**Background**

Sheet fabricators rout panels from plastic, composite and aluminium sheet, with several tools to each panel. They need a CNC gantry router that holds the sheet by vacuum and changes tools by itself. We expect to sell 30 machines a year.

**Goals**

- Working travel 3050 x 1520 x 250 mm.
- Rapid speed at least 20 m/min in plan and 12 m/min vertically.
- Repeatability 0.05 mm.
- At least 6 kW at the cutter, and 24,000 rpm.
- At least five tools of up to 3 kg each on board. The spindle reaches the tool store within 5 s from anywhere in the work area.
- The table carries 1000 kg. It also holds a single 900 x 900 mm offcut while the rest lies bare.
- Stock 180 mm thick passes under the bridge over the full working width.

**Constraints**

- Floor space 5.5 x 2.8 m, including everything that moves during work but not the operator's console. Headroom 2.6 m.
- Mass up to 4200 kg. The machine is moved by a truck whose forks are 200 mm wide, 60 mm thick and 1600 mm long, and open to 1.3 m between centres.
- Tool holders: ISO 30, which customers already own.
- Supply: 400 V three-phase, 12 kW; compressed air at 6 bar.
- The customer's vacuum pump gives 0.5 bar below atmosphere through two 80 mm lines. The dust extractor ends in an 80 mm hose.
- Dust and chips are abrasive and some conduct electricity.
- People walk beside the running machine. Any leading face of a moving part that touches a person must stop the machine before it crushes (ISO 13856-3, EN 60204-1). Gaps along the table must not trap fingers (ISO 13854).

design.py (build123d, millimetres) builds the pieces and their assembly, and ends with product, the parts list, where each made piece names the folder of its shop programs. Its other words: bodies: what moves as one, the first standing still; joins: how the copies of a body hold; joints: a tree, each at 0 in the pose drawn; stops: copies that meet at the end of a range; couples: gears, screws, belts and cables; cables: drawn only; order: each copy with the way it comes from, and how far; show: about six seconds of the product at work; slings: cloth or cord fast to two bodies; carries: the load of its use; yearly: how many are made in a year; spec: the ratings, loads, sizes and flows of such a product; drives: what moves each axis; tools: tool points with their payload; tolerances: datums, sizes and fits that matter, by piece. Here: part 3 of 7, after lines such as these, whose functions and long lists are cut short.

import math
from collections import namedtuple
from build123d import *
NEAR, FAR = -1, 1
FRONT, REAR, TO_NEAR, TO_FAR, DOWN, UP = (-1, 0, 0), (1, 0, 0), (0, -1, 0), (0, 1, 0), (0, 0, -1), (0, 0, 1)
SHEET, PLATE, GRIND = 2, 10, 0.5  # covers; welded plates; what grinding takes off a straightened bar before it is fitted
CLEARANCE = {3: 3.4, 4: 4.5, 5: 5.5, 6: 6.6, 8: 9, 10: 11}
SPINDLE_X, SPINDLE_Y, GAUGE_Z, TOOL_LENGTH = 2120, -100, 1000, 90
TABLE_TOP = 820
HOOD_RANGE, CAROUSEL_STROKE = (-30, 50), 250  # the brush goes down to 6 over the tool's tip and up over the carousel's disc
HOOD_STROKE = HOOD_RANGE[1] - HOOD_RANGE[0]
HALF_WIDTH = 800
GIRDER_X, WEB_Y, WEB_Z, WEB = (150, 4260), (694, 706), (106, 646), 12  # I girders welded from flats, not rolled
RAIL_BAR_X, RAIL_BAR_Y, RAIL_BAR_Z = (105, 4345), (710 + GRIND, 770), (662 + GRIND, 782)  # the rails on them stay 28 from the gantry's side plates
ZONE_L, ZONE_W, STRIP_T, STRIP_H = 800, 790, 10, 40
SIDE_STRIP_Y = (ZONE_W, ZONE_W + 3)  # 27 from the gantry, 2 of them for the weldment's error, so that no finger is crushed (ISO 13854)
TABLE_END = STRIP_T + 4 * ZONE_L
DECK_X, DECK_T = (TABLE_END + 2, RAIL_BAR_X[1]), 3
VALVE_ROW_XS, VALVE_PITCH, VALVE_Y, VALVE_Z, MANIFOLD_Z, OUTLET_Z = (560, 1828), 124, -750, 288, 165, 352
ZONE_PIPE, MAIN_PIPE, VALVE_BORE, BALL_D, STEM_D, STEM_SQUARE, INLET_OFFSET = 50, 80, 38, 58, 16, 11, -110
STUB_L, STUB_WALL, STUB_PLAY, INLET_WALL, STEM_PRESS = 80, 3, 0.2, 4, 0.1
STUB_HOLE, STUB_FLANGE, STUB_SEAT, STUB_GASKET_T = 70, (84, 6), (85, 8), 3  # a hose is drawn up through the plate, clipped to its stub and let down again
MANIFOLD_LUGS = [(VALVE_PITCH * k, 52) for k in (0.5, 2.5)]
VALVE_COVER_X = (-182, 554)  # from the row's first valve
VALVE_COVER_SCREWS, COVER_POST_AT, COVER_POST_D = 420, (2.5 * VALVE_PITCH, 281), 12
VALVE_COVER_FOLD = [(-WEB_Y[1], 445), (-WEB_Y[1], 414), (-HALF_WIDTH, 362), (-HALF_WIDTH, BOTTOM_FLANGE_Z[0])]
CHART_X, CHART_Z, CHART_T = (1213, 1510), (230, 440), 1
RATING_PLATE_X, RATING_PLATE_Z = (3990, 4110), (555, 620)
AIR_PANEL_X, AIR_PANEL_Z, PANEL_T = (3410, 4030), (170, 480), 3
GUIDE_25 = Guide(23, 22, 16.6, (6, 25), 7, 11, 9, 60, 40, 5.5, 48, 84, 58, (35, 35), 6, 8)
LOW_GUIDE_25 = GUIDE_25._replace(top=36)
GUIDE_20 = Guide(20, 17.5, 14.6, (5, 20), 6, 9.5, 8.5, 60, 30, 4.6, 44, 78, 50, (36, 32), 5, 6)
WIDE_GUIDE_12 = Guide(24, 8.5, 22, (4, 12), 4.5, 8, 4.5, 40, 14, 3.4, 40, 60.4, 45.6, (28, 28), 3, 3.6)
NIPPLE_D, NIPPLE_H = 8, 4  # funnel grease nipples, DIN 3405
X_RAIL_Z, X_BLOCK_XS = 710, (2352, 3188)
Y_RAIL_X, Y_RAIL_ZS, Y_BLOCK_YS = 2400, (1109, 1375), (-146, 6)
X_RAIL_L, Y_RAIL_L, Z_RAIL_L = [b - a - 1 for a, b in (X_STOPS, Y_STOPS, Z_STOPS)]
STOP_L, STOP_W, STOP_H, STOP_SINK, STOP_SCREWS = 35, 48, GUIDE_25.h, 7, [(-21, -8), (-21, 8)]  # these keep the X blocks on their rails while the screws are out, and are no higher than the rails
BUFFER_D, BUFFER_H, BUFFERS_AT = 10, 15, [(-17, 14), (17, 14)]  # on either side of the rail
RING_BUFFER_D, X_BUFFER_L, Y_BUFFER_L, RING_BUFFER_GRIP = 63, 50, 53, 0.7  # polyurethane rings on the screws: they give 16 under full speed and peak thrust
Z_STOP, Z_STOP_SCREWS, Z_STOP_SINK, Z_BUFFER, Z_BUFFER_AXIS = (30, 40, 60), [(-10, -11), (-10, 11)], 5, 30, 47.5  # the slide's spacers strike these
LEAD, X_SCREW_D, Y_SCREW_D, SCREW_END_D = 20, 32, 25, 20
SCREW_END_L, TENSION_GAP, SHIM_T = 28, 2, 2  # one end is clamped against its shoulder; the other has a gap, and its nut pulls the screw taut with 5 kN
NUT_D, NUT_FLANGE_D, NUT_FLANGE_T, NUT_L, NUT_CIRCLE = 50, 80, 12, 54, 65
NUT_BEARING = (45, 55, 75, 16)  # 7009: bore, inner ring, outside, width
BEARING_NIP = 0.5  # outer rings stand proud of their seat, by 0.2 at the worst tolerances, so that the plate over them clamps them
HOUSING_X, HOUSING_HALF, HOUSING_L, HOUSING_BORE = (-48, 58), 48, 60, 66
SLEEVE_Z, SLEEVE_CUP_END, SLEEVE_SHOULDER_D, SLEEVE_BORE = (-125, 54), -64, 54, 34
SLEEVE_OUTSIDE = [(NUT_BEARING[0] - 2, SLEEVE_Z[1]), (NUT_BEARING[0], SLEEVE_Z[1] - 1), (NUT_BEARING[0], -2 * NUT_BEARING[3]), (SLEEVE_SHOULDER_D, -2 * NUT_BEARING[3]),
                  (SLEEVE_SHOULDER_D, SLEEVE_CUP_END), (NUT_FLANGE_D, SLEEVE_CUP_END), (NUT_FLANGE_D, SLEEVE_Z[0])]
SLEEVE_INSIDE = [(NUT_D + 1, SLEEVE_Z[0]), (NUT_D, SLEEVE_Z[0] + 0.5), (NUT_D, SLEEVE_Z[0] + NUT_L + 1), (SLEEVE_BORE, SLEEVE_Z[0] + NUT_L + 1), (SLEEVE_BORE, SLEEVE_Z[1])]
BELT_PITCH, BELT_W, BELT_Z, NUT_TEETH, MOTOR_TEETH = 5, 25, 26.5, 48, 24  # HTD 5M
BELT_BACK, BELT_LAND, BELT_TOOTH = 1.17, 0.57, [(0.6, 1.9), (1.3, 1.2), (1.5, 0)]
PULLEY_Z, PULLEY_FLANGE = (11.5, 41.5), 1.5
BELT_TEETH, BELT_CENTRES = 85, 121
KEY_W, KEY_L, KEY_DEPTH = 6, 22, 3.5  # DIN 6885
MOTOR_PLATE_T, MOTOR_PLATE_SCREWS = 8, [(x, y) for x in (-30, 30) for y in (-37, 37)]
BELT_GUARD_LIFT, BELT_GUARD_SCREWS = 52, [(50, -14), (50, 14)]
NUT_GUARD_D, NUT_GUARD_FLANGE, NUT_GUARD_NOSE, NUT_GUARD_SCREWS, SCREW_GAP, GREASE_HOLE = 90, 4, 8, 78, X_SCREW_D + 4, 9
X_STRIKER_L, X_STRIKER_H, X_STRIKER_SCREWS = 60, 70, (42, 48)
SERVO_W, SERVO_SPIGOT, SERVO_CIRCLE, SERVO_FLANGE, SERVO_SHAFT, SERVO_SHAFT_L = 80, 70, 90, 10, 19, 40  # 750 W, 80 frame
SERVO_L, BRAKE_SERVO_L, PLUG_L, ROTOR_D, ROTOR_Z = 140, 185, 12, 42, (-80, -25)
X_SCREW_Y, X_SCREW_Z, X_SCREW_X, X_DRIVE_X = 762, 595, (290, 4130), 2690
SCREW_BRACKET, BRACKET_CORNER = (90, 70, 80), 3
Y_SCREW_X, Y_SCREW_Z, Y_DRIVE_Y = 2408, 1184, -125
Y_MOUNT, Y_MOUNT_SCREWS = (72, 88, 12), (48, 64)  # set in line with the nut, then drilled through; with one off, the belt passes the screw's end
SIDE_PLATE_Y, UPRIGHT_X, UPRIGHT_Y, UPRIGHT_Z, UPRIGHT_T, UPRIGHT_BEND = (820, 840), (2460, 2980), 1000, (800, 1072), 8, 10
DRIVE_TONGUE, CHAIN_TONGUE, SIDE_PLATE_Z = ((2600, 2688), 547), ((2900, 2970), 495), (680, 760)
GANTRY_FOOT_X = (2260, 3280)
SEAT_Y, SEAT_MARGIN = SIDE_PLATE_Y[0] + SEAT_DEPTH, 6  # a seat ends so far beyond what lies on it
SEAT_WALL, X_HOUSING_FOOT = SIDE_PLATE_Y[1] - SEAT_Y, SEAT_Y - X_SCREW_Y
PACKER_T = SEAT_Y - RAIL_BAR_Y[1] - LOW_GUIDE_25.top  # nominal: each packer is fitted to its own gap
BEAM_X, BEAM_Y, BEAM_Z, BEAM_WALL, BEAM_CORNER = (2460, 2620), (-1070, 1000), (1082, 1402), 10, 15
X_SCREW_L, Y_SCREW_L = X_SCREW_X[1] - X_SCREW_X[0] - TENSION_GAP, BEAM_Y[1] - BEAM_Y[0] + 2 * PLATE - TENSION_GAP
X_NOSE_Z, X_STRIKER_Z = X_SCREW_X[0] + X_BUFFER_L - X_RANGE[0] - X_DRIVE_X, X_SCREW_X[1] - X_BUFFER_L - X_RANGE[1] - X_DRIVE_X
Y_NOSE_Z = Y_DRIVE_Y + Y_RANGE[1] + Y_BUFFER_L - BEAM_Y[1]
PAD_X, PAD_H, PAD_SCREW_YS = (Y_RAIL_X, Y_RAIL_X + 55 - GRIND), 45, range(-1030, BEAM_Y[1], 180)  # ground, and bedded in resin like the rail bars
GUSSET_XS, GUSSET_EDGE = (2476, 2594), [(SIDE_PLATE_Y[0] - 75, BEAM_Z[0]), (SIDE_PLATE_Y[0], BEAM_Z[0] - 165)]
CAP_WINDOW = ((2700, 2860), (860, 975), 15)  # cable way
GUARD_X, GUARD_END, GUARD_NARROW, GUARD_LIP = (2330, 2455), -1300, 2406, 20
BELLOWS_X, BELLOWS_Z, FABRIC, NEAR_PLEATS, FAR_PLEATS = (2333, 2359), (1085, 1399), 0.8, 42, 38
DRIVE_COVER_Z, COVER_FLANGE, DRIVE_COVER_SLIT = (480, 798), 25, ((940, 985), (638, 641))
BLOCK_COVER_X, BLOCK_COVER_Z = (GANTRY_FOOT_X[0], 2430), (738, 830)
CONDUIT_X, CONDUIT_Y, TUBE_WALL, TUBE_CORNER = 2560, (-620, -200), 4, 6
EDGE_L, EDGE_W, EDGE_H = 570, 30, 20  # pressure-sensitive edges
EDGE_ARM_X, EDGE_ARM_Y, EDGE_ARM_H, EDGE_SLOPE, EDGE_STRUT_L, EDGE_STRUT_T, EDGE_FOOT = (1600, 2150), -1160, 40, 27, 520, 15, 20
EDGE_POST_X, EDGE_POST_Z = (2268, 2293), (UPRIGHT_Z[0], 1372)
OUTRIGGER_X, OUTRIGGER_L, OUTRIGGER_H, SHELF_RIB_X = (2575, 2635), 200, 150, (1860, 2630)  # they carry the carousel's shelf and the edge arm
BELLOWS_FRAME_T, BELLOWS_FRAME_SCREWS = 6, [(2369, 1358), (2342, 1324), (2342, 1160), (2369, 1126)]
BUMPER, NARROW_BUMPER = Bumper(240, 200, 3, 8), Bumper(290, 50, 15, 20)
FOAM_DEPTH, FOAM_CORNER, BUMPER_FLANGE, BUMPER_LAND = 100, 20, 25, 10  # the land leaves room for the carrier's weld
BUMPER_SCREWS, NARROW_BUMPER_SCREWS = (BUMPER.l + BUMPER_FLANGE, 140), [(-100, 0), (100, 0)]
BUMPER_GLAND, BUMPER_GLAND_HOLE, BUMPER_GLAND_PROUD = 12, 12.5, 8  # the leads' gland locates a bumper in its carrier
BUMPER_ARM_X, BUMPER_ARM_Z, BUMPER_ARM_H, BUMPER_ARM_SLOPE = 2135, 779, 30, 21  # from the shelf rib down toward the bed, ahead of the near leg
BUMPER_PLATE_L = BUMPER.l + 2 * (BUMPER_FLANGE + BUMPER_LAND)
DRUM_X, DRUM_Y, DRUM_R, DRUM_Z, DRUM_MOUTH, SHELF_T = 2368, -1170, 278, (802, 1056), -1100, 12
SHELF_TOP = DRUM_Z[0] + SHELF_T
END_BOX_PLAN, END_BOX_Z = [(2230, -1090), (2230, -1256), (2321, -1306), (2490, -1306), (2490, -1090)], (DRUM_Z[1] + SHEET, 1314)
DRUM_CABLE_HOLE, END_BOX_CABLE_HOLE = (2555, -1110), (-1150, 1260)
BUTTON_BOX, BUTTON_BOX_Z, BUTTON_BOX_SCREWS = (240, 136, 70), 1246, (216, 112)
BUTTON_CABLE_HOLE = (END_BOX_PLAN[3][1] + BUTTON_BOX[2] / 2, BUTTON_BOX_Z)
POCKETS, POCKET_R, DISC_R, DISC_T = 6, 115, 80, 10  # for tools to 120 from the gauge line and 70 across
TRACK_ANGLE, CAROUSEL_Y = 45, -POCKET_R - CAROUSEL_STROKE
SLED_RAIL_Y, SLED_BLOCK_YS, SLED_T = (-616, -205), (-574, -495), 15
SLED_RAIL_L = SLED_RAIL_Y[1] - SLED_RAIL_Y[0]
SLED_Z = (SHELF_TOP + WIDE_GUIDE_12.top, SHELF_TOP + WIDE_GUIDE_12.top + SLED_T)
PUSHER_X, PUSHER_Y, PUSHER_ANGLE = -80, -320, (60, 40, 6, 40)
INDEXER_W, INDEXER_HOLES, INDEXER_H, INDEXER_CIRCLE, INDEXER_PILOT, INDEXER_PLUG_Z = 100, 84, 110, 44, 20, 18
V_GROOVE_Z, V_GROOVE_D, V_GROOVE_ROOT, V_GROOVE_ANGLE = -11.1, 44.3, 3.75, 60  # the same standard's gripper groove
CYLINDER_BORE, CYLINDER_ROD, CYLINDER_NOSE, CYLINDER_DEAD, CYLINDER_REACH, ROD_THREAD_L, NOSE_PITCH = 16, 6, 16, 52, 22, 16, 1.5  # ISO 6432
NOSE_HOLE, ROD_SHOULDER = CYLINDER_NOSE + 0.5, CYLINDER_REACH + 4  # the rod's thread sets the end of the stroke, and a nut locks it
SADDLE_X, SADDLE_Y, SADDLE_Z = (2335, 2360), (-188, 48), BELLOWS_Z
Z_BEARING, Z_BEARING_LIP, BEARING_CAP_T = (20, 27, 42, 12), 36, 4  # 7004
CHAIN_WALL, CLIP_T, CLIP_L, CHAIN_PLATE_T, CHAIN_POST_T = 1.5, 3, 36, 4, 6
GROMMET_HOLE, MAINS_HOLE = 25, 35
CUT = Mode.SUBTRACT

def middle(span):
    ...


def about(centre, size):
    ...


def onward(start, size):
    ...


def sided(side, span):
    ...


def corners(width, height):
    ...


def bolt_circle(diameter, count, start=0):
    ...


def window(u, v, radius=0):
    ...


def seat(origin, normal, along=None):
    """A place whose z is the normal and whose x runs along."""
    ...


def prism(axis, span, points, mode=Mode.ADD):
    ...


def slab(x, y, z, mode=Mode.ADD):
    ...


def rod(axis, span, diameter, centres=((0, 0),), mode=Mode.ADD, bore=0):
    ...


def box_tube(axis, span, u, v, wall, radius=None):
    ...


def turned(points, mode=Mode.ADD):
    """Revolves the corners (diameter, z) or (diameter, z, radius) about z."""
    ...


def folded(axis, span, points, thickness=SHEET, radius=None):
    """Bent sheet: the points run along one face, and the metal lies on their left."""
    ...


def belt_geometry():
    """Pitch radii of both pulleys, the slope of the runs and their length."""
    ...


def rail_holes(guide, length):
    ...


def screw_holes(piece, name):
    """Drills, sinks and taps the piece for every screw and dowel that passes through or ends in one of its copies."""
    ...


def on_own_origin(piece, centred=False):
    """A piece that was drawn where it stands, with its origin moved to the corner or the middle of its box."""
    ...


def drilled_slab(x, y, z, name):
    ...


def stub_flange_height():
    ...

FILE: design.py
def make_zone_stub():
    with BuildPart() as tube:
        rod("Z", (-STUB_L, stub_flange_height()[1]), ZONE_PIPE, bore=ZONE_PIPE - 2 * STUB_WALL)
    return tube.part


def make_stub_flange():
    with BuildPart() as ring:
        rod("Z", stub_flange_height(), STUB_FLANGE[0], bore=ZONE_PIPE + STUB_PLAY)
    return ring.part


def make_stub_gasket():
    """Drawn at its free thickness: the tile presses it in by a third."""
    with BuildPart() as ring:
        rod("Z", onward(stub_flange_height()[1], STUB_GASKET_T), STUB_SEAT[0], bore=STUB_HOLE)
    return ring.part


def make_front_strip():
    with BuildPart() as strip:
        slab((0, STRIP_T), (-SIDE_STRIP_Y[1], SIDE_STRIP_Y[1]), onward(TABLE_TOP, -STRIP_H))
        screw_holes(strip, "Front strip")
    return on_own_origin(strip)


def make_side_strip():
    with BuildPart() as strip:
        slab((STRIP_T, TABLE_END), SIDE_STRIP_Y, onward(TABLE_TOP, -STRIP_H))
        screw_holes(strip, "Side strip")
    return on_own_origin(strip)


def make_rear_deck():
    with BuildPart() as deck:
        slab(DECK_X, (-ZONE_W, ZONE_W), onward(RAIL_BAR_Z[1], DECK_T))
        screw_holes(deck, "Rear deck")
    return on_own_origin(deck)


def make_manifold():
    outlets, end, back = [(VALVE_PITCH * k, 0) for k in range(4)], 3 * VALVE_PITCH + 48, -WEB_Y[1] - VALVE_Y
    with BuildPart() as manifold:
        rod("X", (INLET_OFFSET, end), MAIN_PIPE - 5)
        rod("Y", (-42, 110), MAIN_PIPE, [(INLET_OFFSET, 0)])
        rod("Z", (0, 68), ZONE_PIPE + 10, outlets)
        for x, z in MANIFOLD_LUGS:
            slab(about(x, 24), onward(back, -8), (-20, z + 12))
        rod("Y", onward(back, -8), CLEARANCE[6], MANIFOLD_LUGS, CUT)
        rod("X", (INLET_OFFSET, end - 5), MAIN_PIPE - 15, mode=CUT)
        rod("Y", (-37, 110), MAIN_PIPE - 10, [(INLET_OFFSET, 0)], CUT)
        rod("Z", (0, 68), VALVE_BORE, outlets, CUT)
        rod("Z", (43, 68), ZONE_PIPE + 0.1, outlets, CUT)
    return manifold.part


def make_valve_body():
    elbow = OUTLET_Z - VALVE_Z
    with BuildPart() as body:
        turned([(0, -80), (ZONE_PIPE, -80), (ZONE_PIPE, -46), (76, -40), (76, 30), (56, 36), (56, elbow + 27, 18), (0, elbow + 27)])
        rod("Y", (0, 100), ZONE_PIPE, [(0, elbow)])
        rod("Y", (-46, 0), 40)
        rod("Z", (-80, elbow + 20), VALVE_BORE, mode=CUT)
        rod("Y", (0, 100), VALVE_BORE - 2, [(0, elbow)], CUT)
        Sphere(BALL_D / 2 + 0.05, mode=CUT)
        rod("Y", (-46, 0), STEM_D + 0.1, mode=CUT)
        slab((-13, 2), (-46, -41), (-13, 2), CUT)  # the stem's lug turns a quarter in here
    return body.part


def make_valve_ball():
    with BuildPart() as ball:
        Sphere(BALL_D / 2)
        rod("Y", (-56, 0), STEM_D)
        slab(about(0, STEM_SQUARE), (-72, -56), about(0, STEM_SQUARE))
        slab((-2, 2), (-45.5, -41.5), (-12, 0))
        rod("Z", about(0, BALL_D), VALVE_BORE, mode=CUT)
    return ball.part


def make_valve_handle():
    with BuildPart() as handle:
        prism("Y", (-82, -62), [(-21, 38, 8), (-17, -68, 10), (17, -68, 10), (21, 38, 8)])
        rod("Y", (-87, -56), 46)
        rod("X", about(0, 44), 24, [(-89, -38)], CUT)  # thumb rest
        socket = about(0, STEM_SQUARE - STEM_PRESS)
        slab(socket, (-73, -56), socket, CUT)
    return handle.part


def make_valve_cover():
    tab, root, shoulder, foot = (Vector(*p) for p in VALVE_COVER_FOLD)
    with BuildPart() as cover:
        folded("X", VALVE_COVER_X, [foot, shoulder, root + (shoulder - root).normalized() * 5])
        for x in about(middle(VALVE_COVER_X), VALVE_COVER_SCREWS):
            folded("X", about(x, 30), [foot, shoulder, root, tab])
        rod("Y", about(-HALF_WIDTH, 8), 44, [(VALVE_PITCH * k, VALVE_Z) for k in range(4)], CUT)
        screw_holes(cover, "Valve cover")
    return on_own_origin(cover)


def make_cover_post():
    with BuildPart() as post:
        rod("Z", (WEB_Y[1] - HALF_WIDTH, 0), COVER_POST_D)
        screw_holes(post, "Cover post")
    return post.part


def make_zone_chart():
    with BuildPart() as chart:
        slab(CHART_X, onward(-WEB_Y[1], -CHART_T), CHART_Z)
    return on_own_origin(chart)


def make_rating_plate():
    with BuildPart() as plate:
        prism("Y", onward(-WEB_Y[1], -CHART_T), window(RATING_PLATE_X, RATING_PLATE_Z, 3))
    return on_own_origin(plate)


def make_air_panel():
    with BuildPart() as panel:
        prism("Y", onward(-WEB_Y[1], -PANEL_T), window(AIR_PANEL_X, AIR_PANEL_Z, 5))
        screw_holes(panel, "Air panel")
    return on_own_origin(panel)


# ---------------------------------------------------------------- guides and stops

def rail_section(guide, play):
    w, n, h = guide.w / 2 + play, guide.waist / 2 + play, guide.h
    half = [(w, -play), (w, h * 0.45), (n, h * 0.58), (n, h * 0.68), (w, h * 0.8), (w, h * 0.95 + play), (w - h * 0.05, h + play)]
    return half + [(-y, z) for y, z in half[::-1]]


def profile_rail(guide, length):
    with BuildPart() as rail:
        prism("X", about(0, length), rail_section(guide, 0))
        rod("Z", (0, guide.h), guide.hole, rail_holes(guide, length), CUT)
        rod("Z", onward(guide.h, -guide.sink), guide.head, rail_holes(guide, length), CUT)
    return rail.part


def grease_nipple(place):
    with Locations(place):
        Cylinder(NIPPLE_D / 2, NIPPLE_H, align=(Align.CENTER, Align.CENTER, Align.MIN))
    with Locations(place * Pos(0, 0, NIPPLE_H)):
        Cone(1, NIPPLE_D / 2 - 1, NIPPLE_H / 2, align=(Align.CENTER, Align.CENTER, Align.MAX), mode=CUT)


def ball_block(guide):
    with BuildPart() as block:
        slab(about(0, guide.steel_l), about(0, guide.block_w), (guide.gap, guide.top))
        slab(about(0, guide.block_l), about(0, guide.block_w - 2), (guide.gap, guide.top - 1.5))  # end caps with wipers
        prism("X", about(0, guide.block_l), rail_section(guide, 0.05), CUT)
        rod("Z", onward(guide.top, -guide.deep), guide.tap, corners(*guide.holes), CUT)
        if guide.top - guide.h > NIPPLE_D:
            grease_nipple(seat((-guide.block_l / 2, 0, (guide.h + guide.top) / 2 - 1), FRONT))
    return block.part


def make_x_rail():
    return profile_rail(GUIDE_25, X_RAIL_L)


def make_y_rail():
    return profile_rail(GUIDE_25, Y_RAIL_L)


def make_z_rail():
    return profile_rail(GUIDE_20, Z_RAIL_L)


def make_sled_rail():
    return profile_rail(WIDE_GUIDE_12, SLED_RAIL_L)


def make_x_block():
    return ball_block(LOW_GUIDE_25)


def make_gantry_packer():
    """A fitted shim: at assembly each is ground, within 0.005, to the gap that is measured between its block and its milled seat."""
    with BuildPart() as packer:
        slab(about(0, GUIDE_25.steel_l), about(0, 50), (0, PACKER_T))
        screw_holes(packer, "Gantry packer")
    return packer.part


def make_y_block():
    return ball_block(GUIDE_25)


def make_z_block():
    return ball_block(GUIDE_20)


def make_sled_block():
    return ball_block(WIDE_GUIDE_12)


def make_end_stop():
    with BuildPart() as stop:
        slab((-STOP_L, 0), about(0, STOP_W), (0, STOP_H))
        rod("X", (-11, 0), 4, BUFFERS_AT, CUT)
        screw_holes(stop, "End stop")
    return stop.part


def make_buffer():
    with BuildPart() as buffer:
        turned([(0, -10), (4, -10), (4, 0), (BUFFER_D, 0), (BUFFER_D, BUFFER_H, 1), (0, BUFFER_H)])
    return buffer.part


def ring_buffer(screw_d, length):
    with BuildPart() as buffer:
        turned([(screw_d - RING_BUFFER_GRIP, 0), (RING_BUFFER_D, 0, 2), (RING_BUFFER_D, length, 2), (screw_d - RING_BUFFER_GRIP, length)])
    return buffer.part


def make_x_buffer():
    return ring_buffer(X_SCREW_D, X_BUFFER_L)


def make_y_buffer():
    return ring_buffer(Y_SCREW_D, Y_BUFFER_L)


def make_z_stop():
    length, width, height = Z_STOP
    with BuildPart() as stop:
        slab((-length, 0), about(0, width), (0, height))
        rod("X", (-12, 0), 8, [(0, Z_BUFFER_AXIS)], CUT)
        screw_holes(stop, "Z stop")
    return stop.part


def make_z_buffer():
    with BuildPart() as buffer:
        turned([(0, -10), (8, -10), (8, 0), (Z_BUFFER, 0), (Z_BUFFER, Z_BUFFER, 1), (0, Z_BUFFER)])
    return buffer.part


# ---------------------------------------------------------------- X and Y drives

def make_screw_bracket():
    length, width, height = SCREW_BRACKET
    with BuildPart() as bracket:
        prism("X", about(0, length), window(about(0, width), (0, height), BRACKET_CORNER))
        rod("X", about(0, length), SCREW_END_D + 0.5, [(0, X_SCREW_Y - WEB_Y[1] - SHIM_T)], CUT)
        screw_holes(bracket, "Screw bracket")
    return bracket.part


def make_bracket_shim():
    """Its thickness is chosen at assembly, to bring the screw in line with its nut."""
    with BuildPart() as shim:
        prism("Z", (0, SHIM_T), window(about(0, SCREW_BRACKET[0]), about(0, SCREW_BRACKET[1]), BRACKET_CORNER))
        screw_holes(shim, "Bracket shim")
    return shim.part


def standing_screw(diameter, length, end):
    with BuildPart() as screw:
        rod("Z", about(0, length), diameter)  # the ball thread, at its major diameter
        rod("Z", about(0, length + 2 * end), SCREW_END_D)
    return screw.part


def make_x_screw():
    return standing_screw(X_SCREW_D, X_SCREW_L, SCREW_BRACKET[0] + SCREW_END_L)


def make_y_screw():
    return standing_screw(Y_SCREW_D, Y_SCREW_L, Y_MOUNT[2] + SCREW_END_L)


def make_y_screw_mount():
    width, height, thickness = Y_MOUNT
    with BuildPart() as plate:
        prism("Z", (0, thickness), window(about(0, width), about(0, height), 6))
        rod("Z", (0, thickness), SCREW_END_D, mode=CUT)
        screw_holes(plate, "Y screw mount")
    return plate.part


def ball_nut(screw_d):
    with BuildPart() as nut:
        turned([(screw_d + 0.4, -NUT_FLANGE_T), (NUT_FLANGE_D, -NUT_FLANGE_T), (NUT_FLANGE_D, 0), (NUT_D, 0), (NUT_D, NUT_L - 1), (NUT_D - 2, NUT_L), (screw_d + 0.4, NUT_L)])
        rod("Z", (-NUT_FLANGE_T, 0), CLEARANCE[6], bolt_circle(NUT_CIRCLE, 6), CUT)
        grease_nipple(seat((0, NUT_CIRCLE / 2, -NUT_FLANGE_T), DOWN))
    return nut.part


def make_x_nut():
    return ball_nut(X_SCREW_D)


def make_y_nut():
    return ball_nut(Y_SCREW_D)


def nut_housing(name, span):
    seat_d, seat_l = NUT_BEARING[2], 2 * NUT_BEARING[3]
    with BuildPart() as housing:
        slab(span, (-HOUSING_HALF, HOUSING_HALF), (-HOUSING_L, -BEARING_NIP))
        chamfer(housing.edges().filter_by(Axis.Z), 2)
        turned([(0, -BEARING_NIP), (seat_d + 1, -BEARING_NIP), (seat_d, -BEARING_NIP - 0.5), (seat_d, -seat_l), (HOUSING_BORE, -seat_l), (HOUSING_BORE, -HOUSING_L), (0, -HOUSING_L)], CUT)
        screw_holes(housing, name)
    return housing.part


def make_x_nut_housing():
    return nut_housing("X nut housing", (HOUSING_X[0], X_HOUSING_FOOT))


def make_y_nut_housing():
    return nut_housing("Y nut housing", HOUSING_X)


def key_outline():
    return window(about(0, KEY_W), about(BELT_Z, KEY_L), KEY_W / 2)


def make_nut_sleeve():
    with BuildPart() as sleeve:
        turned(SLEEVE_OUTSIDE + SLEEVE_INSIDE)
        prism("X", onward(NUT_BEARING[0] / 2, -KEY_DEPTH), key_outline(), CUT)
        screw_holes(sleeve, "Nut sleeve")
    return sleeve.part


def make_sleeve_key():
    with BuildPart() as key:
        prism("X", onward(NUT_BEARING[0] / 2 - KEY_DEPTH, KEY_W), key_outline())
    return key.part


def slotted_nut(thread, outside, height):
    with BuildPart() as nut:
        turned([(thread, 0), (thread + 7, 0), (outside, height / 3), (outside, height), (thread, height)])
        with PolarLocations(outside / 2, 4):
            Box(4, 5, 2 * height, mode=CUT)
    return nut.part


def make_sleeve_lock_nut():
    return slotted_nut(NUT_BEARING[0], 65, 10)


def make_z_lock_nut():
    return slotted_nut(Z_BEARING[0], 32, 6)


def bearing_ring(bore, outside, width):
    with BuildPart() as ring:
        rod("Z", (0, width), outside, bore=bore)
        chamfer(ring.edges().filter_by(GeomType.CIRCLE), 0.6)
    return ring.part


def make_nut_bearing_inner_ring():
    return bearing_ring(NUT_BEARING[0], NUT_BEARING[1], NUT_BEARING[3])


def make_nut_bearing_outer_ring():
    return bearing_ring(NUT_BEARING[1] + 0.1, NUT_BEARING[2], NUT_BEARING[3])


def make_z_bearing_inner_ring():
    return bearing_ring(Z_BEARING[0], Z_BEARING[1], Z_BEARING[3])


def make_z_bearing_outer_ring():
    return bearing_ring(Z_BEARING[1] + 0.1, Z_BEARING[2], Z_BEARING[3])


def pulley(teeth, bore, hub=0):
    tips = teeth * BELT_PITCH / math.pi - 2 * BELT_LAND
    face = (PULLEY_Z[0] + PULLEY_FLANGE, PULLEY_Z[1] - PULLEY_FLANGE)
    with BuildPart() as wheel:
        with BuildSketch(Plane.XY.offset(face[0])):
            Circle(tips / 2)
            with PolarLocations(tips / 2, teeth):
                Rectangle(4.4, 3.3, mode=CUT)
        extrude(amount=face[1] - face[0])
        for flange in zip(PULLEY_Z, face):
            rod("Z", flange, tips + 5)
        if hub:
            rod("Z", (0, PULLEY_Z[0]), hub)
        rod("Z", (0, PULLEY_Z[1]), bore, mode=CUT)
        slab((0, bore / 2 + 2.8), about(0, KEY_W), (0, PULLEY_Z[1]), CUT)
    return wheel.part


def make_nut_pulley():
    return pulley(NUT_TEETH, NUT_BEARING[0] + 0.04, SLEEVE_SHOULDER_D)


def make_motor_pulley():
    return pulley(MOTOR_TEETH, SERVO_SHAFT)


def belt_point(s, h):
    """The point that lies s along the loop, clockwise from the top of the nut pulley, and h outside the pitch line."""
    large, small, slope, run = belt_geometry()
    sin, cos, wrap = math.sin(slope), math.cos(slope), small * (math.pi - 2 * slope)
    if s < run:
        return (large + h) * sin + s * cos, (large + h) * cos - s * sin
    if s < run + wrap:
        angle = math.pi / 2 - slope - (s - run) / small
        return BELT_CENTRES + (small + h) * math.cos(angle), (small + h) * math.sin(angle)
    s -= run + wrap
    if s < run:
        return BELT_CENTRES + (small + h) * sin - s * cos, -(small + h) * cos - s * sin
    angle = slope - math.pi / 2 - (s - run) / large
    return (large + h) * math.cos(angle), (large + h) * math.sin(angle)


def make_timing_belt():
    large, small, slope, _ = belt_geometry()
    tooth = [(-u, depth) for u, depth in BELT_TOOTH[::-1]] + BELT_TOOTH
    inside = [belt_point((k + 0.5) * BELT_PITCH + u, -BELT_LAND - depth) for k in range(BELT_TEETH) for u, depth in tooth]
    (x1, y1), (x2, y2) = [(x + (r + BELT_BACK) * math.sin(slope), (r + BELT_BACK) * math.cos(slope)) for x, r in ((0, large), (BELT_CENTRES, small))]
    with BuildPart() as loop:
        with BuildSketch(Plane.XY.offset(BELT_Z)):
            with BuildLine():
                ThreePointArc((x1, y1), (-large - BELT_BACK, 0), (x1, -y1))
                Line((x1, -y1), (x2, -y2))
                ThreePointArc((x2, -y2), (BELT_CENTRES + small + BELT_BACK, 0), (x2, y2))
                Line((x2, y2), (x1, y1))
            make_face()
        extrude(amount=BELT_W / 2, both=True)
        prism("Z", about(BELT_Z, BELT_W), inside, CUT)
    return loop.part


def make_belt_guard():
    """Slips over the ball screw from the motor's side, and keeps fingers out of the belt."""
    low, high = MOTOR_PLATE_T + SHEET, MOTOR_PLATE_T + BELT_GUARD_LIFT + SHEET
    half, end, relief = HOUSING_HALF - 1, BELT_CENTRES + 44, 2 * SHEET + 1
    with BuildPart() as guard:
        folded("X", (HOUSING_X[0], end - relief), [(half, low), (half, high), (-half, high), (-half, low)])
        folded("Y", about(0, 2 * (half - relief)), [(end, low), (end, high), (BELT_CENTRES, high)])
        gap = X_SCREW_D / 2 + 2
        prism("Z", onward(high, -SHEET), window((2 * HOUSING_X[0], gap), (-gap, gap), gap), CUT)
        screw_holes(guard, "Belt guard")
    return guard.part


def make_guard_spacer():
    with BuildPart() as spacer:
        rod("Z", (0, BELT_GUARD_LIFT), 10, bore=CLEARANCE[5])
    return spacer.part


def make_nut_guard_flange():
    square = about(0, 2 * HOUSING_HALF - 2)
    with BuildPart() as flange:
        prism("Z", onward(-HOUSING_L, -NUT_GUARD_FLANGE), window(square, square, 6))
        rod("Z", onward(-HOUSING_L, -NUT_GUARD_FLANGE), NUT_GUARD_D - 2 * SHEET, mode=CUT)
        screw_holes(flange, "Nut guard flange")
    return flange.part


def nut_guard(nose):
    """Shrouds the spinning nut, and carries the nose that strikes the buffer."""
    with BuildPart() as tube:
        rod("Z", (nose + NUT_GUARD_NOSE, -HOUSING_L - NUT_GUARD_FLANGE), NUT_GUARD_D, bore=NUT_GUARD_D - 2 * SHEET)
    return tube.part


def make_x_nut_guard():
    return nut_guard(X_NOSE_Z)


def make_y_nut_guard():
    return nut_guard(Y_NOSE_Z)


def make_nut_guard_nose():
    with BuildPart() as nose:
        rod("Z", (0, NUT_GUARD_NOSE), NUT_GUARD_D, bore=SCREW_GAP)
        rod("Z", (0, NUT_GUARD_NOSE), GREASE_HOLE, [(NUT_CIRCLE / 2, 0)], CUT)  # a grease lance reaches the nut's nipple through it
    return nose.part


def make_x_striker():
    length = onward(X_STRIKER_Z, -X_STRIKER_L)
    with BuildPart() as fork:
        slab(onward(HOUSING_X[1], -90), about(0, X_STRIKER_H), length)
        slab((HOUSING_X[0], SCREW_GAP / 2), about(0, SCREW_GAP), length, CUT)
        screw_holes(fork, "X striker")
    return fork.part


def make_y_striker():
    thickness, half, gap = onward(MOTOR_PLATE_T + BELT_GUARD_LIFT, PLATE), HOUSING_HALF - 2, Y_SCREW_D / 2 + 2
    with BuildPart() as plate:
        prism("Z", thickness, window((-half, HOUSING_X[1]), (-half, half), 5))
        prism("Z", thickness, window((2 * HOUSING_X[0], gap), (-gap, gap), gap), CUT)
        screw_holes(plate, "Y striker")
    return plate.part


def make_motor_plate():
    """Clamps the bearings' outer rings, and slides in its slots to tension the belt."""
    thickness = (0, MOTOR_PLATE_T)
    with BuildPart() as plate:
        prism("Z", thickness, window((HOUSING_X[0], BELT_CENTRES + 44), (1 - HOUSING_HALF, HOUSING_HALF - 1), 6))
        rod("Z", thickness, HOUSING_BORE, mode=CUT)
        rod("Z", thickness, SERVO_SPIGOT + 0.4, [(BELT_CENTRES, 0)], CUT)
        for x, y in MOTOR_PLATE_SCREWS:
            prism("Z", thickness, window(about(x, 11), about(y, 7), 3.5), CUT)
        screw_holes(plate, "Motor plate")
    return plate.part


def servo_case(length, side_plug):
    square, cap = about(0, SERVO_W), 30 - length
    with BuildPart() as case:
        prism("Z", (cap, 0), window(square, square, 5))
        for x, y in corners(SERVO_W, SERVO_W):  # room for the screws and their key
            slab(about(x, 30), about(y, 30), (cap, -SERVO_FLANGE), CUT)
        turned([(0, cap), (74, cap), (74, -length, 4), (0, -length)])  # encoder
        rod("Z", (0, 3), SERVO_SPIGOT)
        if side_plug:
            rod("X", (30, 70), 22, [(0, 15 - length)])
        else:
            rod("Z", onward(-length, -PLUG_L), 22)
        rod("Z", (-SERVO_FLANGE, 0), CLEARANCE[6], bolt_circle(SERVO_CIRCLE, 4, 45), CUT)
        rod("Z", (ROTOR_Z[0] - 15.1, 3), SERVO_SHAFT + 1.1, mode=CUT)
        rod("Z", (ROTOR_Z[0] - 0.1, ROTOR_Z[1] + 0.1), ROTOR_D + 1, mode=CUT)
    return case.part


def make_servo_motor():
    return servo_case(SERVO_L, False)


def make_z_servo_motor():
    return servo_case(BRAKE_SERVO_L, True)


def make_servo_rotor():
    with BuildPart() as rotor:
        rod("Z", ROTOR_Z, ROTOR_D)
        rod("Z", (ROTOR_Z[0] - 15, 4), SERVO_SHAFT + 1)
        rod("Z", (4, SERVO_SHAFT_L), SERVO_SHAFT)
        chamfer(rotor.edges().sort_by(Axis.Z)[-1], 0.5)
        prism("X", onward(SERVO_SHAFT / 2 - KEY_DEPTH, KEY_W), key_outline())
    return rotor.part


def make_z_servo_rotor():
    return make_servo_rotor()


# ---------------------------------------------------------------- gantry

def side_plate_seats():
    """Spans in x and z: both toes over their whole height, for the packers, and the end of the nut housing's tongue."""
    reach, toe = GUIDE_25.steel_l / 2 + SEAT_MARGIN, (SIDE_PLATE_Z[0], TABLE_TOP)
    return [((GANTRY_FOOT_X[0], X_BLOCK_XS[0] + reach), toe), ((X_BLOCK_XS[1] - reach, GANTRY_FOOT_X[1]), toe),
            (DRIVE_TONGUE[0], (DRIVE_TONGUE[1], X_SCREW_Z + HOUSING_HALF + SEAT_MARGIN))]


def side_plate(side, name):
    low, high = SIDE_PLATE_Z
    heel, sole = X_DRIVE_X + X_STRIKER_Z + 5, X_SCREW_Z - X_STRIKER_H / 2 - 5
    tongues = [p for (a, b), z in (DRIVE_TONGUE, CHAIN_TONGUE) for p in ((a, low, 15), (a, z), (b, z), (b, low, 15))]
    tongues[-1:] = [(CHAIN_TONGUE[0][1], sole, 15), (heel, sole), (heel, low, 15)]  # for the striker
    with BuildPart() as plate:
        prism("Y", sided(side, SIDE_PLATE_Y), [(GANTRY_FOOT_X[0], low), *tongues, (GANTRY_FOOT_X[1], low), (GANTRY_FOOT_X[1], high, 10), (UPRIGHT_X[1], UPRIGHT_Z[0] + 60, 15),
                                               (UPRIGHT_X[1], UPRIGHT_Z[1]), (UPRIGHT_X[0], UPRIGHT_Z[1]), (UPRIGHT_X[0], UPRIGHT_Z[0], 15), (GANTRY_FOOT_X[0], high, 10)])
        for x, z in side_plate_seats():
            slab(x, sided(side, (SIDE_PLATE_Y[0], SEAT_Y)), z, CUT)
        screw_holes(plate, name)
    return on_own_origin(plate)


def make_side_plate():
    return side_plate(NEAR, "Side plate")


def make_far_side_plate():
    return side_plate(FAR, "Far side plate")


def make_upright():
    with BuildPart() as channel:
        folded("Z", UPRIGHT_Z, [(UPRIGHT_X[1], SIDE_PLATE_Y[1]), (UPRIGHT_X[1], UPRIGHT_Y), (UPRIGHT_X[0], UPRIGHT_Y), (UPRIGHT_X[0], SIDE_PLATE_Y[1])], UPRIGHT_T, UPRIGHT_BEND)
    return on_own_origin(channel)


def make_upright_cap():
    corner, thickness = UPRIGHT_T + UPRIGHT_BEND, (UPRIGHT_Z[1], BEAM_Z[0])
    with BuildPart() as cap:
        prism("Z", thickness, [(UPRIGHT_X[0], SIDE_PLATE_Y[0]), (UPRIGHT_X[1], SIDE_PLATE_Y[0]), (UPRIGHT_X[1], UPRIGHT_Y, corner), (UPRIGHT_X[0], UPRIGHT_Y, corner)])
        prism("Z", thickness, window(*CAP_WINDOW), CUT)
    return on_own_origin(cap)


def make_beam():
    with BuildPart() as beam:
        box_tube("Y", BEAM_Y, BEAM_X, BEAM_Z, BEAM_WALL, BEAM_CORNER)
        screw_holes(beam, "Beam")
    return on_own_origin(beam)


def rail_pad(height, name):
    with BuildPart() as pad:
        slab(PAD_X, BEAM_Y, height)
        screw_holes(pad, name)
    return on_own_origin(pad)


def make_lower_rail_pad():
    return rail_pad(onward(BEAM_Z[0], PAD_H), "Lower rail pad")


def make_upper_rail_pad():
    return rail_pad(onward(BEAM_Z[1], -PAD_H), "Upper rail pad")


def make_rail_pad_bed():
    return drilled_slab((PAD_X[1], BEAM_X[0]), BEAM_Y, about(0, PAD_H - BEAM_CORNER), "Rail pad bed")


def beam_end(thickness, front_edge, name):
    """The front edge runs from top to bottom."""
    high, low = front_edge[0][1], front_edge[-1][1]
    with BuildPart() as plate:
        prism("Y", thickness, [(BEAM_X[1], low, BEAM_CORNER), (BEAM_X[1], high, BEAM_CORNER), *front_edge])
        prism("Y", thickness, window((GUARD_X[0] - SCREW_GAP, Y_SCREW_X + SCREW_GAP / 2), about(Y_SCREW_Z, SCREW_GAP), SCREW_GAP / 2), CUT)  # the screw is laid in from the front
        screw_holes(plate, name)
    return on_own_origin(plate)


def make_near_beam_end():
    """Cut back to the rail seats, so that the blocks run on from this end."""
    front, (low, high) = SADDLE_X[1] + 10, about(Y_SCREW_Z, Y_MOUNT[1])
    return beam_end(onward(BEAM_Y[0], -PLATE), [(Y_RAIL_X, BEAM_Z[1]), (Y_RAIL_X, high, 5), (front, high), (front, low), (Y_RAIL_X, low, 5), (Y_RAIL_X, BEAM_Z[0])], "Near beam end")


def make_far_beam_end():
    return beam_end(onward(BEAM_Y[1], PLATE), [(GUARD_X[0], BEAM_Z[1] + SHEET), (GUARD_X[0], BEAM_Z[0] - SHEET)], "Far beam end")


def make_gusset():
    with BuildPart() as gusset:
        prism("X", about(0, PLATE), [(SIDE_PLATE_Y[0], BEAM_Z[0]), *GUSSET_EDGE])
    return on_own_origin(gusset)


def make_gusset_face():
    top, foot = (Vector(*p) for p in GUSSET_EDGE)
    with BuildPart() as plate:
        folded("X", about(0, GUSSET_XS[1] - GUSSET_XS[0] + PLATE), [foot, top], CHAIN_PLATE_T)
    return on_own_origin(plate)


def guard(fold, name):
    with BuildPart() as strip:
        folded("Y", (GUARD_END, BEAM_Y[1]), fold)
        slab((GUARD_NARROW, GUARD_X[1]), (GUARD_END, BEAM_Y[0] - PLATE), about(middle(BEAM_Z), 400), CUT)
        screw_holes(strip, name)
    return on_own_origin(strip)


def make_upper_guard():
    top = BEAM_Z[1] + SHEET
    return guard([(GUARD_X[1], top), (GUARD_X[0], top), (GUARD_X[0], top - GUARD_LIP)], "Upper guard")


def make_lower_guard():
    bottom = BEAM_Z[0] - SHEET
    return guard([(GUARD_X[0], bottom + GUARD_LIP), (GUARD_X[0], bottom), (GUARD_X[1], bottom)], "Lower guard")


def make_bellows_plate():
    with BuildPart() as plate:
        prism("Y", onward(GUARD_END, PLATE), window((GUARD_X[0] + SHEET + 0.5, GUARD_NARROW), BEAM_Z, 3))
        screw_holes(plate, "Bellows plate")
    return on_own_origin(plate)


def make_bellows_frame():
    return drilled_slab(onward(BELLOWS_X[0], 45), onward(GUARD_END + PLATE, BELLOWS_FRAME_T), BELLOWS_Z, "Bellows frame")


def pleated_bellows(span, pleats):
    skin = 2 * FABRIC
    ridge = [((BELLOWS_X[1] - skin, BELLOWS_X[0])[k % 2], span[0] + (span[1] - span[0]) * k / (2 * pleats)) for k in range(2 * pleats + 1)]
    with BuildPart() as bellows:
        prism("Z", BELLOWS_Z, ridge + [(x + skin, y) for x, y in ridge[::-1]])
        for leaf in (onward(span[0], FABRIC), onward(span[1], -FABRIC)):
            slab(BELLOWS_X, leaf, BELLOWS_Z)
    return on_own_origin(bellows)


def make_near_bellows():
    return pleated_bellows((GUARD_END + PLATE + BELLOWS_FRAME_T, SADDLE_Y[0]), NEAR_PLEATS)


def make_far_bellows():
    return pleated_bellows((SADDLE_Y[1], BEAM_Y[1]), FAR_PLEATS)


def make_drive_cover():
    (front, back), wall = UPRIGHT_X, SIDE_PLATE_Y[1] + SHEET
    with BuildPart() as cover:
        folded("Z", DRIVE_COVER_Z, [(back + COVER_FLANGE, wall), (back, wall), (back, UPRIGHT_Y), (front, UPRIGHT_Y), (front, wall), (front - COVER_FLANGE, wall)])
        prism("X", UPRIGHT_X, window(*DRIVE_COVER_SLIT), CUT)
        screw_holes(cover, "Drive cover")
    return on_own_origin(cover)


def make_drive_cover_floor():
    with BuildPart() as floor:
        prism("Z", onward(DRIVE_COVER_Z[0], -SHEET), window(UPRIGHT_X, (SIDE_PLATE_Y[1], UPRIGHT_Y), 2 * SHEET))
    return on_own_origin(floor)

def make_block_cover():
    wall = -SIDE_PLATE_Y[1] - SHEET
    with BuildPart() as cover:
        folded("X", BLOCK_COVER_X, [(-SIDE_PLATE_Y[0], BLOCK_COVER_Z[1]), (wall, BLOCK_COVER_Z[1]), (wall, BLOCK_COVER_Z[0])])
        screw_holes(cover, "Block cover")
    return on_own_origin(cover)


def make_beam_conduit():
    with BuildPart() as tube:
        box_tube("Y", CONDUIT_Y, about(CONDUIT_X, 50), onward(BEAM_Z[1], 25), TUBE_WALL, TUBE_CORNER)
    return on_own_origin(tube)


def make_outrigger():
    with BuildPart() as tube:
        box_tube("Y", onward(-UPRIGHT_Y, -OUTRIGGER_L), OUTRIGGER_X, onward(SHELF_TOP, OUTRIGGER_H), TUBE_WALL, TUBE_CORNER)
    return on_own_origin(tube)


def make_shelf_rib():
    return drilled_slab(SHELF_RIB_X, about(EDGE_ARM_Y + EDGE_W, EDGE_W), onward(DRUM_Z[0], -EDGE_ARM_H), "Shelf rib")


def make_edge_arm():
    """Its tail bears under the shelf."""
    return drilled_slab(EDGE_ARM_X, about(EDGE_ARM_Y, EDGE_W), onward(DRUM_Z[0], -EDGE_ARM_H), "Edge arm")


def make_edge_strut():
    with BuildPart() as flat:
        prism("Y", about(0, EDGE_W), [(0, 0), (EDGE_STRUT_L, 0), (EDGE_STRUT_L, EDGE_STRUT_T), (-EDGE_FOOT, EDGE_STRUT_T), (-EDGE_FOOT, EDGE_FOOT * math.tan(math.radians(EDGE_SLOPE)))])
    return flat.part


def make_edge_post():
    (front, back), (low, high), arm = EDGE_POST_X, EDGE_POST_Z, EDGE_POST_X[1] - EDGE_POST_X[0]
    root = UPRIGHT_X[0] + 80
    with BuildPart() as post:
        prism("Y", onward(UPRIGHT_Y, PLATE), [(front, low), (root, low), (root, low + arm), (back, low + arm, 6), (back, high - arm, 6), (GUARD_X[0], high - arm), (GUARD_X[0], high), (front, high)])
    return on_own_origin(post)


def make_safety_edge():
    with BuildPart() as edge:
        prism("X", about(0, EDGE_L), [(-EDGE_W / 2, 0), (EDGE_W / 2, 0), (EDGE_W / 2, EDGE_H, 12), (-EDGE_W / 2, EDGE_H, 12)])
    return edge.part


def make_bumper_plate():
    thickness = (-BUMPER.carrier, 0)
    with BuildPart() as plate:
        prism("Z", thickness, window(about(0, BUMPER_PLATE_L), about(0, BUMPER.w), 5))
        rod("Z", thickness, BUMPER_GLAND_HOLE, mode=CUT)
        screw_holes(plate, "Bumper plate")
    return plate.part


def make_bumper_arm():
    thickness, tip, half = (-NARROW_BUMPER.carrier, 0), NARROW_BUMPER.l / 2, BUMPER_ARM_H / 2
    root, mitre = tip + BUMPER_LAND, half * math.tan(math.radians(BUMPER_ARM_SLOPE))
    with BuildPart() as arm:
        prism("Z", thickness, [(-tip, -half), (root - mitre, -half), (root + mitre, half), (-tip, half)])
        rod("Z", thickness, BUMPER_GLAND_HOLE, mode=CUT)
        screw_holes(arm, "Bumper arm")
    return arm.part


def bumper_gland(size):
    end = -size.carrier - BUMPER_GLAND_PROUD
    turned([(0, end), (BUMPER_GLAND - 2, end), (BUMPER_GLAND, end + 1), (BUMPER_GLAND, 0), (0, 0)])


def bumper_foam(size, width):
    base, face = onward(size.back, FOAM_DEPTH)
    with BuildPart() as foam:
        prism("X", about(0, size.l), [(width[0], base), (width[1], base), (width[1], face, FOAM_CORNER), (width[0], face, FOAM_CORNER)])
    return foam.part


def make_safety_bumper_back():
    with BuildPart() as back:
        prism("Z", (0, BUMPER.back), window(about(0, BUMPER.l + 2 * BUMPER_FLANGE), about(0, BUMPER.w), 5))
        bumper_gland(BUMPER)
        screw_holes(back, "Safety bumper back")
    return back.part


def make_safety_bumper():
    return bumper_foam(BUMPER, about(0, BUMPER.w))


def narrow_bumper_width():
    """Its top lies flush with the arm's."""
    return onward(BUMPER_ARM_H / 2, -NARROW_BUMPER.w)


def make_narrow_safety_bumper_back():
    thickness = (0, NARROW_BUMPER.back)
    with BuildPart() as back:
        slab(about(0, NARROW_BUMPER.l), narrow_bumper_width(), thickness)
        bumper_gland(NARROW_BUMPER)
        rod("Z", thickness, 6, NARROW_BUMPER_SCREWS, CUT)
    return back.part


def make_narrow_safety_bumper():
    return bumper_foam(NARROW_BUMPER, narrow_bumper_width())


# ---------------------------------------------------------------- carousel

def drum_plan(inset):
    """Round the drum from its mouth to the upright."""
    r = DRUM_R - inset
    return [(DRUM_X - r, DRUM_MOUTH), (DRUM_X - r, DRUM_Y - r, r), (DRUM_X + r, DRUM_Y - r, r), (DRUM_X + r, -UPRIGHT_Y - 10)]


def make_carousel_shelf():
    with BuildPart() as shelf:
        prism("Z", (DRUM_Z[0], SHELF_TOP), [*drum_plan(SHEET)[:3], (DRUM_X + DRUM_R - SHEET, -UPRIGHT_Y), (SPINDLE_X + POCKET_R, -UPRIGHT_Y), (SPINDLE_X, DRUM_MOUTH)])
        screw_holes(shelf, "Carousel shelf")
    return on_own_origin(shelf)


def make_drum_wall():
    with BuildPart() as wall:
        prism("Z", (DRUM_Z[0] + 0.5, DRUM_Z[1]), drum_plan(0) + drum_plan(SHEET)[::-1])
        screw_holes(wall, "Drum wall")
    return on_own_origin(wall)


def make_drum_lid():
    thickness, back = onward(DRUM_Z[1], SHEET), drum_plan(0)[-1][1]
    with BuildPart() as lid:
        prism("Z", thickness, [*drum_plan(0), (UPRIGHT_X[0], back), (UPRIGHT_X[0], DRUM_MOUTH, 10)])
        rod("Z", thickness, GROMMET_HOLE, [DRUM_CABLE_HOLE], CUT)
    return on_own_origin(lid)


def make_end_box_wall():
    with BuildPart() as wall:
        folded("Z", END_BOX_Z, END_BOX_PLAN)
        fitting_holes("End box wall")
        rod("X", about(END_BOX_PLAN[3][0], 8), GROMMET_HOLE, [END_BOX_CABLE_HOLE, BUTTON_CABLE_HOLE], CUT)
        screw_holes(wall, "End box wall")
    return on_own_origin(wall)


def make_end_box_panel():
    x, y = END_BOX_PLAN[0]
    with BuildPart() as panel:
        folded("Z", (END_BOX_Z[0] + 1, END_BOX_Z[1] - 1), [(GUARD_X[0] - 4, y), (x + SHEET, y), (x + SHEET, y - COVER_FLANGE)])
        screw_holes(panel, "End box panel")
    return on_own_origin(panel)


def make_end_box_front_lid():
    with BuildPart() as lid:
        prism("Z", onward(END_BOX_Z[1], SHEET), [*END_BOX_PLAN[:3], (GUARD_X[0] - 2, END_BOX_PLAN[2][1]), (GUARD_X[0] - 2, END_BOX_PLAN[0][1])])
    return on_own_origin(lid)


def make_end_box_rear_lid():
    with BuildPart() as lid:
        slab((GUARD_NARROW + 2, END_BOX_PLAN[3][0]), (END_BOX_PLAN[3][1], END_BOX_PLAN[4][1]), onward(END_BOX_Z[1], SHEET))
        screw_holes(lid, "End box rear lid")
    return on_own_origin(lid)


def make_button_box():
    width, height, depth = BUTTON_BOX
    with BuildPart() as box:
        prism("Z", (-depth, -SHEET), window(about(0, width), about(0, height), 5))
        prism("Z", (3 - depth, -SHEET), window(about(0, width - 6), about(0, height - 6), 2), CUT)
        for x, y in corners(*BUTTON_BOX_SCREWS):
            slab(about(x, 18), about(y, 18), (-depth, -SHEET))
        rod("Z", onward(-SHEET, -10), 4, corners(*BUTTON_BOX_SCREWS), CUT)
        rod("X", about(-width / 2, 8), GROMMET_HOLE + 10, [(0, -depth / 2)], CUT)
        screw_holes(box, "Button box")
    return box.part


def make_button_box_lid():
    with BuildPart() as lid:
        prism("Z", (-SHEET, 0), window(about(0, BUTTON_BOX[0]), about(0, BUTTON_BOX[1]), 5))
        fitting_holes("Button box lid")
        screw_holes(lid, "Button box lid")
    return lid.part


def make_box_bumper():
    width, height, depth = BUTTON_BOX
    with BuildPart() as strip:
        prism("X", (6 - width / 2, width / 2 - 25), [(-height / 2, -40), (-height / 2, -3), (-height / 2 - 24, -3, 8), (-height / 2 - 24, -40, 8)])
    return strip.part


def make_sled():
    half, tail, ear = INDEXER_W / 2 + 5, SLED_BLOCK_YS[0] - 30, onward(PUSHER_Y + ROD_SHOULDER, 30)
    with BuildPart() as sled:
        prism("Z", SLED_Z, [(-28, tail, 5), (28, tail, 5), (half, CAROUSEL_Y - half, 10), (half, CAROUSEL_Y + half, 10), (-20, CAROUSEL_Y + half, 10), (-20, ear[1], 20),
                            (PUSHER_X - 15, ear[1], 5), (PUSHER_X - 15, ear[0], 5), (-half, ear[0], 5), (-half, CAROUSEL_Y - half, 10)])
        rod("Y", onward(ear[0], ROD_THREAD_L), CYLINDER_ROD, [(PUSHER_X, middle(SLED_Z))], CUT)
        screw_holes(sled, "Sled")
    return on_own_origin(sled)


def make_cylinder_bracket():
    foot, height, wall, width = PUSHER_ANGLE
    with BuildPart() as angle:
        slab(about(PUSHER_X, width), onward(PUSHER_Y + wall, -foot), onward(SHELF_TOP, wall))
        slab(about(PUSHER_X, width), onward(PUSHER_Y, wall), onward(SHELF_TOP, height))
        rod("Y", onward(PUSHER_Y, wall), NOSE_HOLE, [(PUSHER_X, middle(SLED_Z))], CUT)
        screw_holes(angle, "Cylinder bracket")
    return on_own_origin(angle)


def air_cylinder(stroke):
    """The nose's shoulder lies on z = 0, and the rod leaves along z."""
    end = -CYLINDER_DEAD - stroke
    with BuildPart() as body:
        turned([(0, end), (20, end), (20, end + 12), (17.3, end + 13), (17.3, -13), (20, -12), (20, 0), (CYLINDER_NOSE, 0), (CYLINDER_NOSE, 17), (0, 17)])
        rod("Z", (end + 12, -12), CYLINDER_BORE, mode=CUT)
        rod("Z", (-12, 17), CYLINDER_ROD + 0.2, mode=CUT)
    return body.part


def piston_rod(stroke):
    with BuildPart() as piston:
        rod("Z", (12 - CYLINDER_DEAD - stroke, -12 - stroke), CYLINDER_BORE - 0.2)
        rod("Z", (-12 - stroke, CYLINDER_REACH + ROD_THREAD_L), CYLINDER_ROD)
    return piston.part


def make_sled_cylinder():
    return air_cylinder(CAROUSEL_STROKE)


def make_sled_cylinder_rod():
    return piston_rod(CAROUSEL_STROKE)


def make_hood_cylinder():
    return air_cylinder(HOOD_STROKE)


def make_hood_cylinder_rod():
    return piston_rod(HOOD_STROKE)


def make_indexer():
    top = INDEXER_H - 9.1
    with BuildPart() as case:
        prism("Z", (0, PLATE), window(about(0, INDEXER_W), about(0, INDEXER_W), 6))
        turned([(0, PLATE), (80, PLATE), (80, 55), (90, 58), (90, top, 2), (0, top)])
        rod("Y", (-52, -38), 14, [(0, INDEXER_PLUG_Z)])
        rod("Y", (-56, -43), 12, [(0, top - 20)])  # reference switch, facing a mark on the output flange
        rod("Z", (0, PLATE), CLEARANCE[6], corners(INDEXER_HOLES, INDEXER_HOLES), CUT)
        turned([(0, top), (50.1, top), (50.1, top - 10), (70.1, top - 10), (70.1, top - 30), (0, top - 30)], CUT)
    return case.part


def make_indexer_flange():
    top = INDEXER_H - 9
    with BuildPart() as flange:
        turned([(0, INDEXER_H), (60, INDEXER_H), (60, top), (50, top), (50, top - 10.2), (70, top - 10.2), (70, top - 30), (0, top - 30)])
        rod("Z", onward(INDEXER_H, 4), INDEXER_PILOT)
        rod("Z", onward(INDEXER_H, -8), 5, bolt_circle(INDEXER_CIRCLE, 4), CUT)
    return flange.part


def make_carousel_disc():
    with BuildPart() as disc:
        rod("Z", (0, DISC_T), 2 * DISC_R, bore=INDEXER_PILOT)
        screw_holes(disc, "Carousel disc")
    return disc.part


def v_groove_half(diameter):
    """Half the width of the holder's groove at this diameter."""
    return V_GROOVE_ROOT / 2 + (diameter - V_GROOVE_D) / 2 * math.tan(math.radians(V_GROOVE_ANGLE / 2))
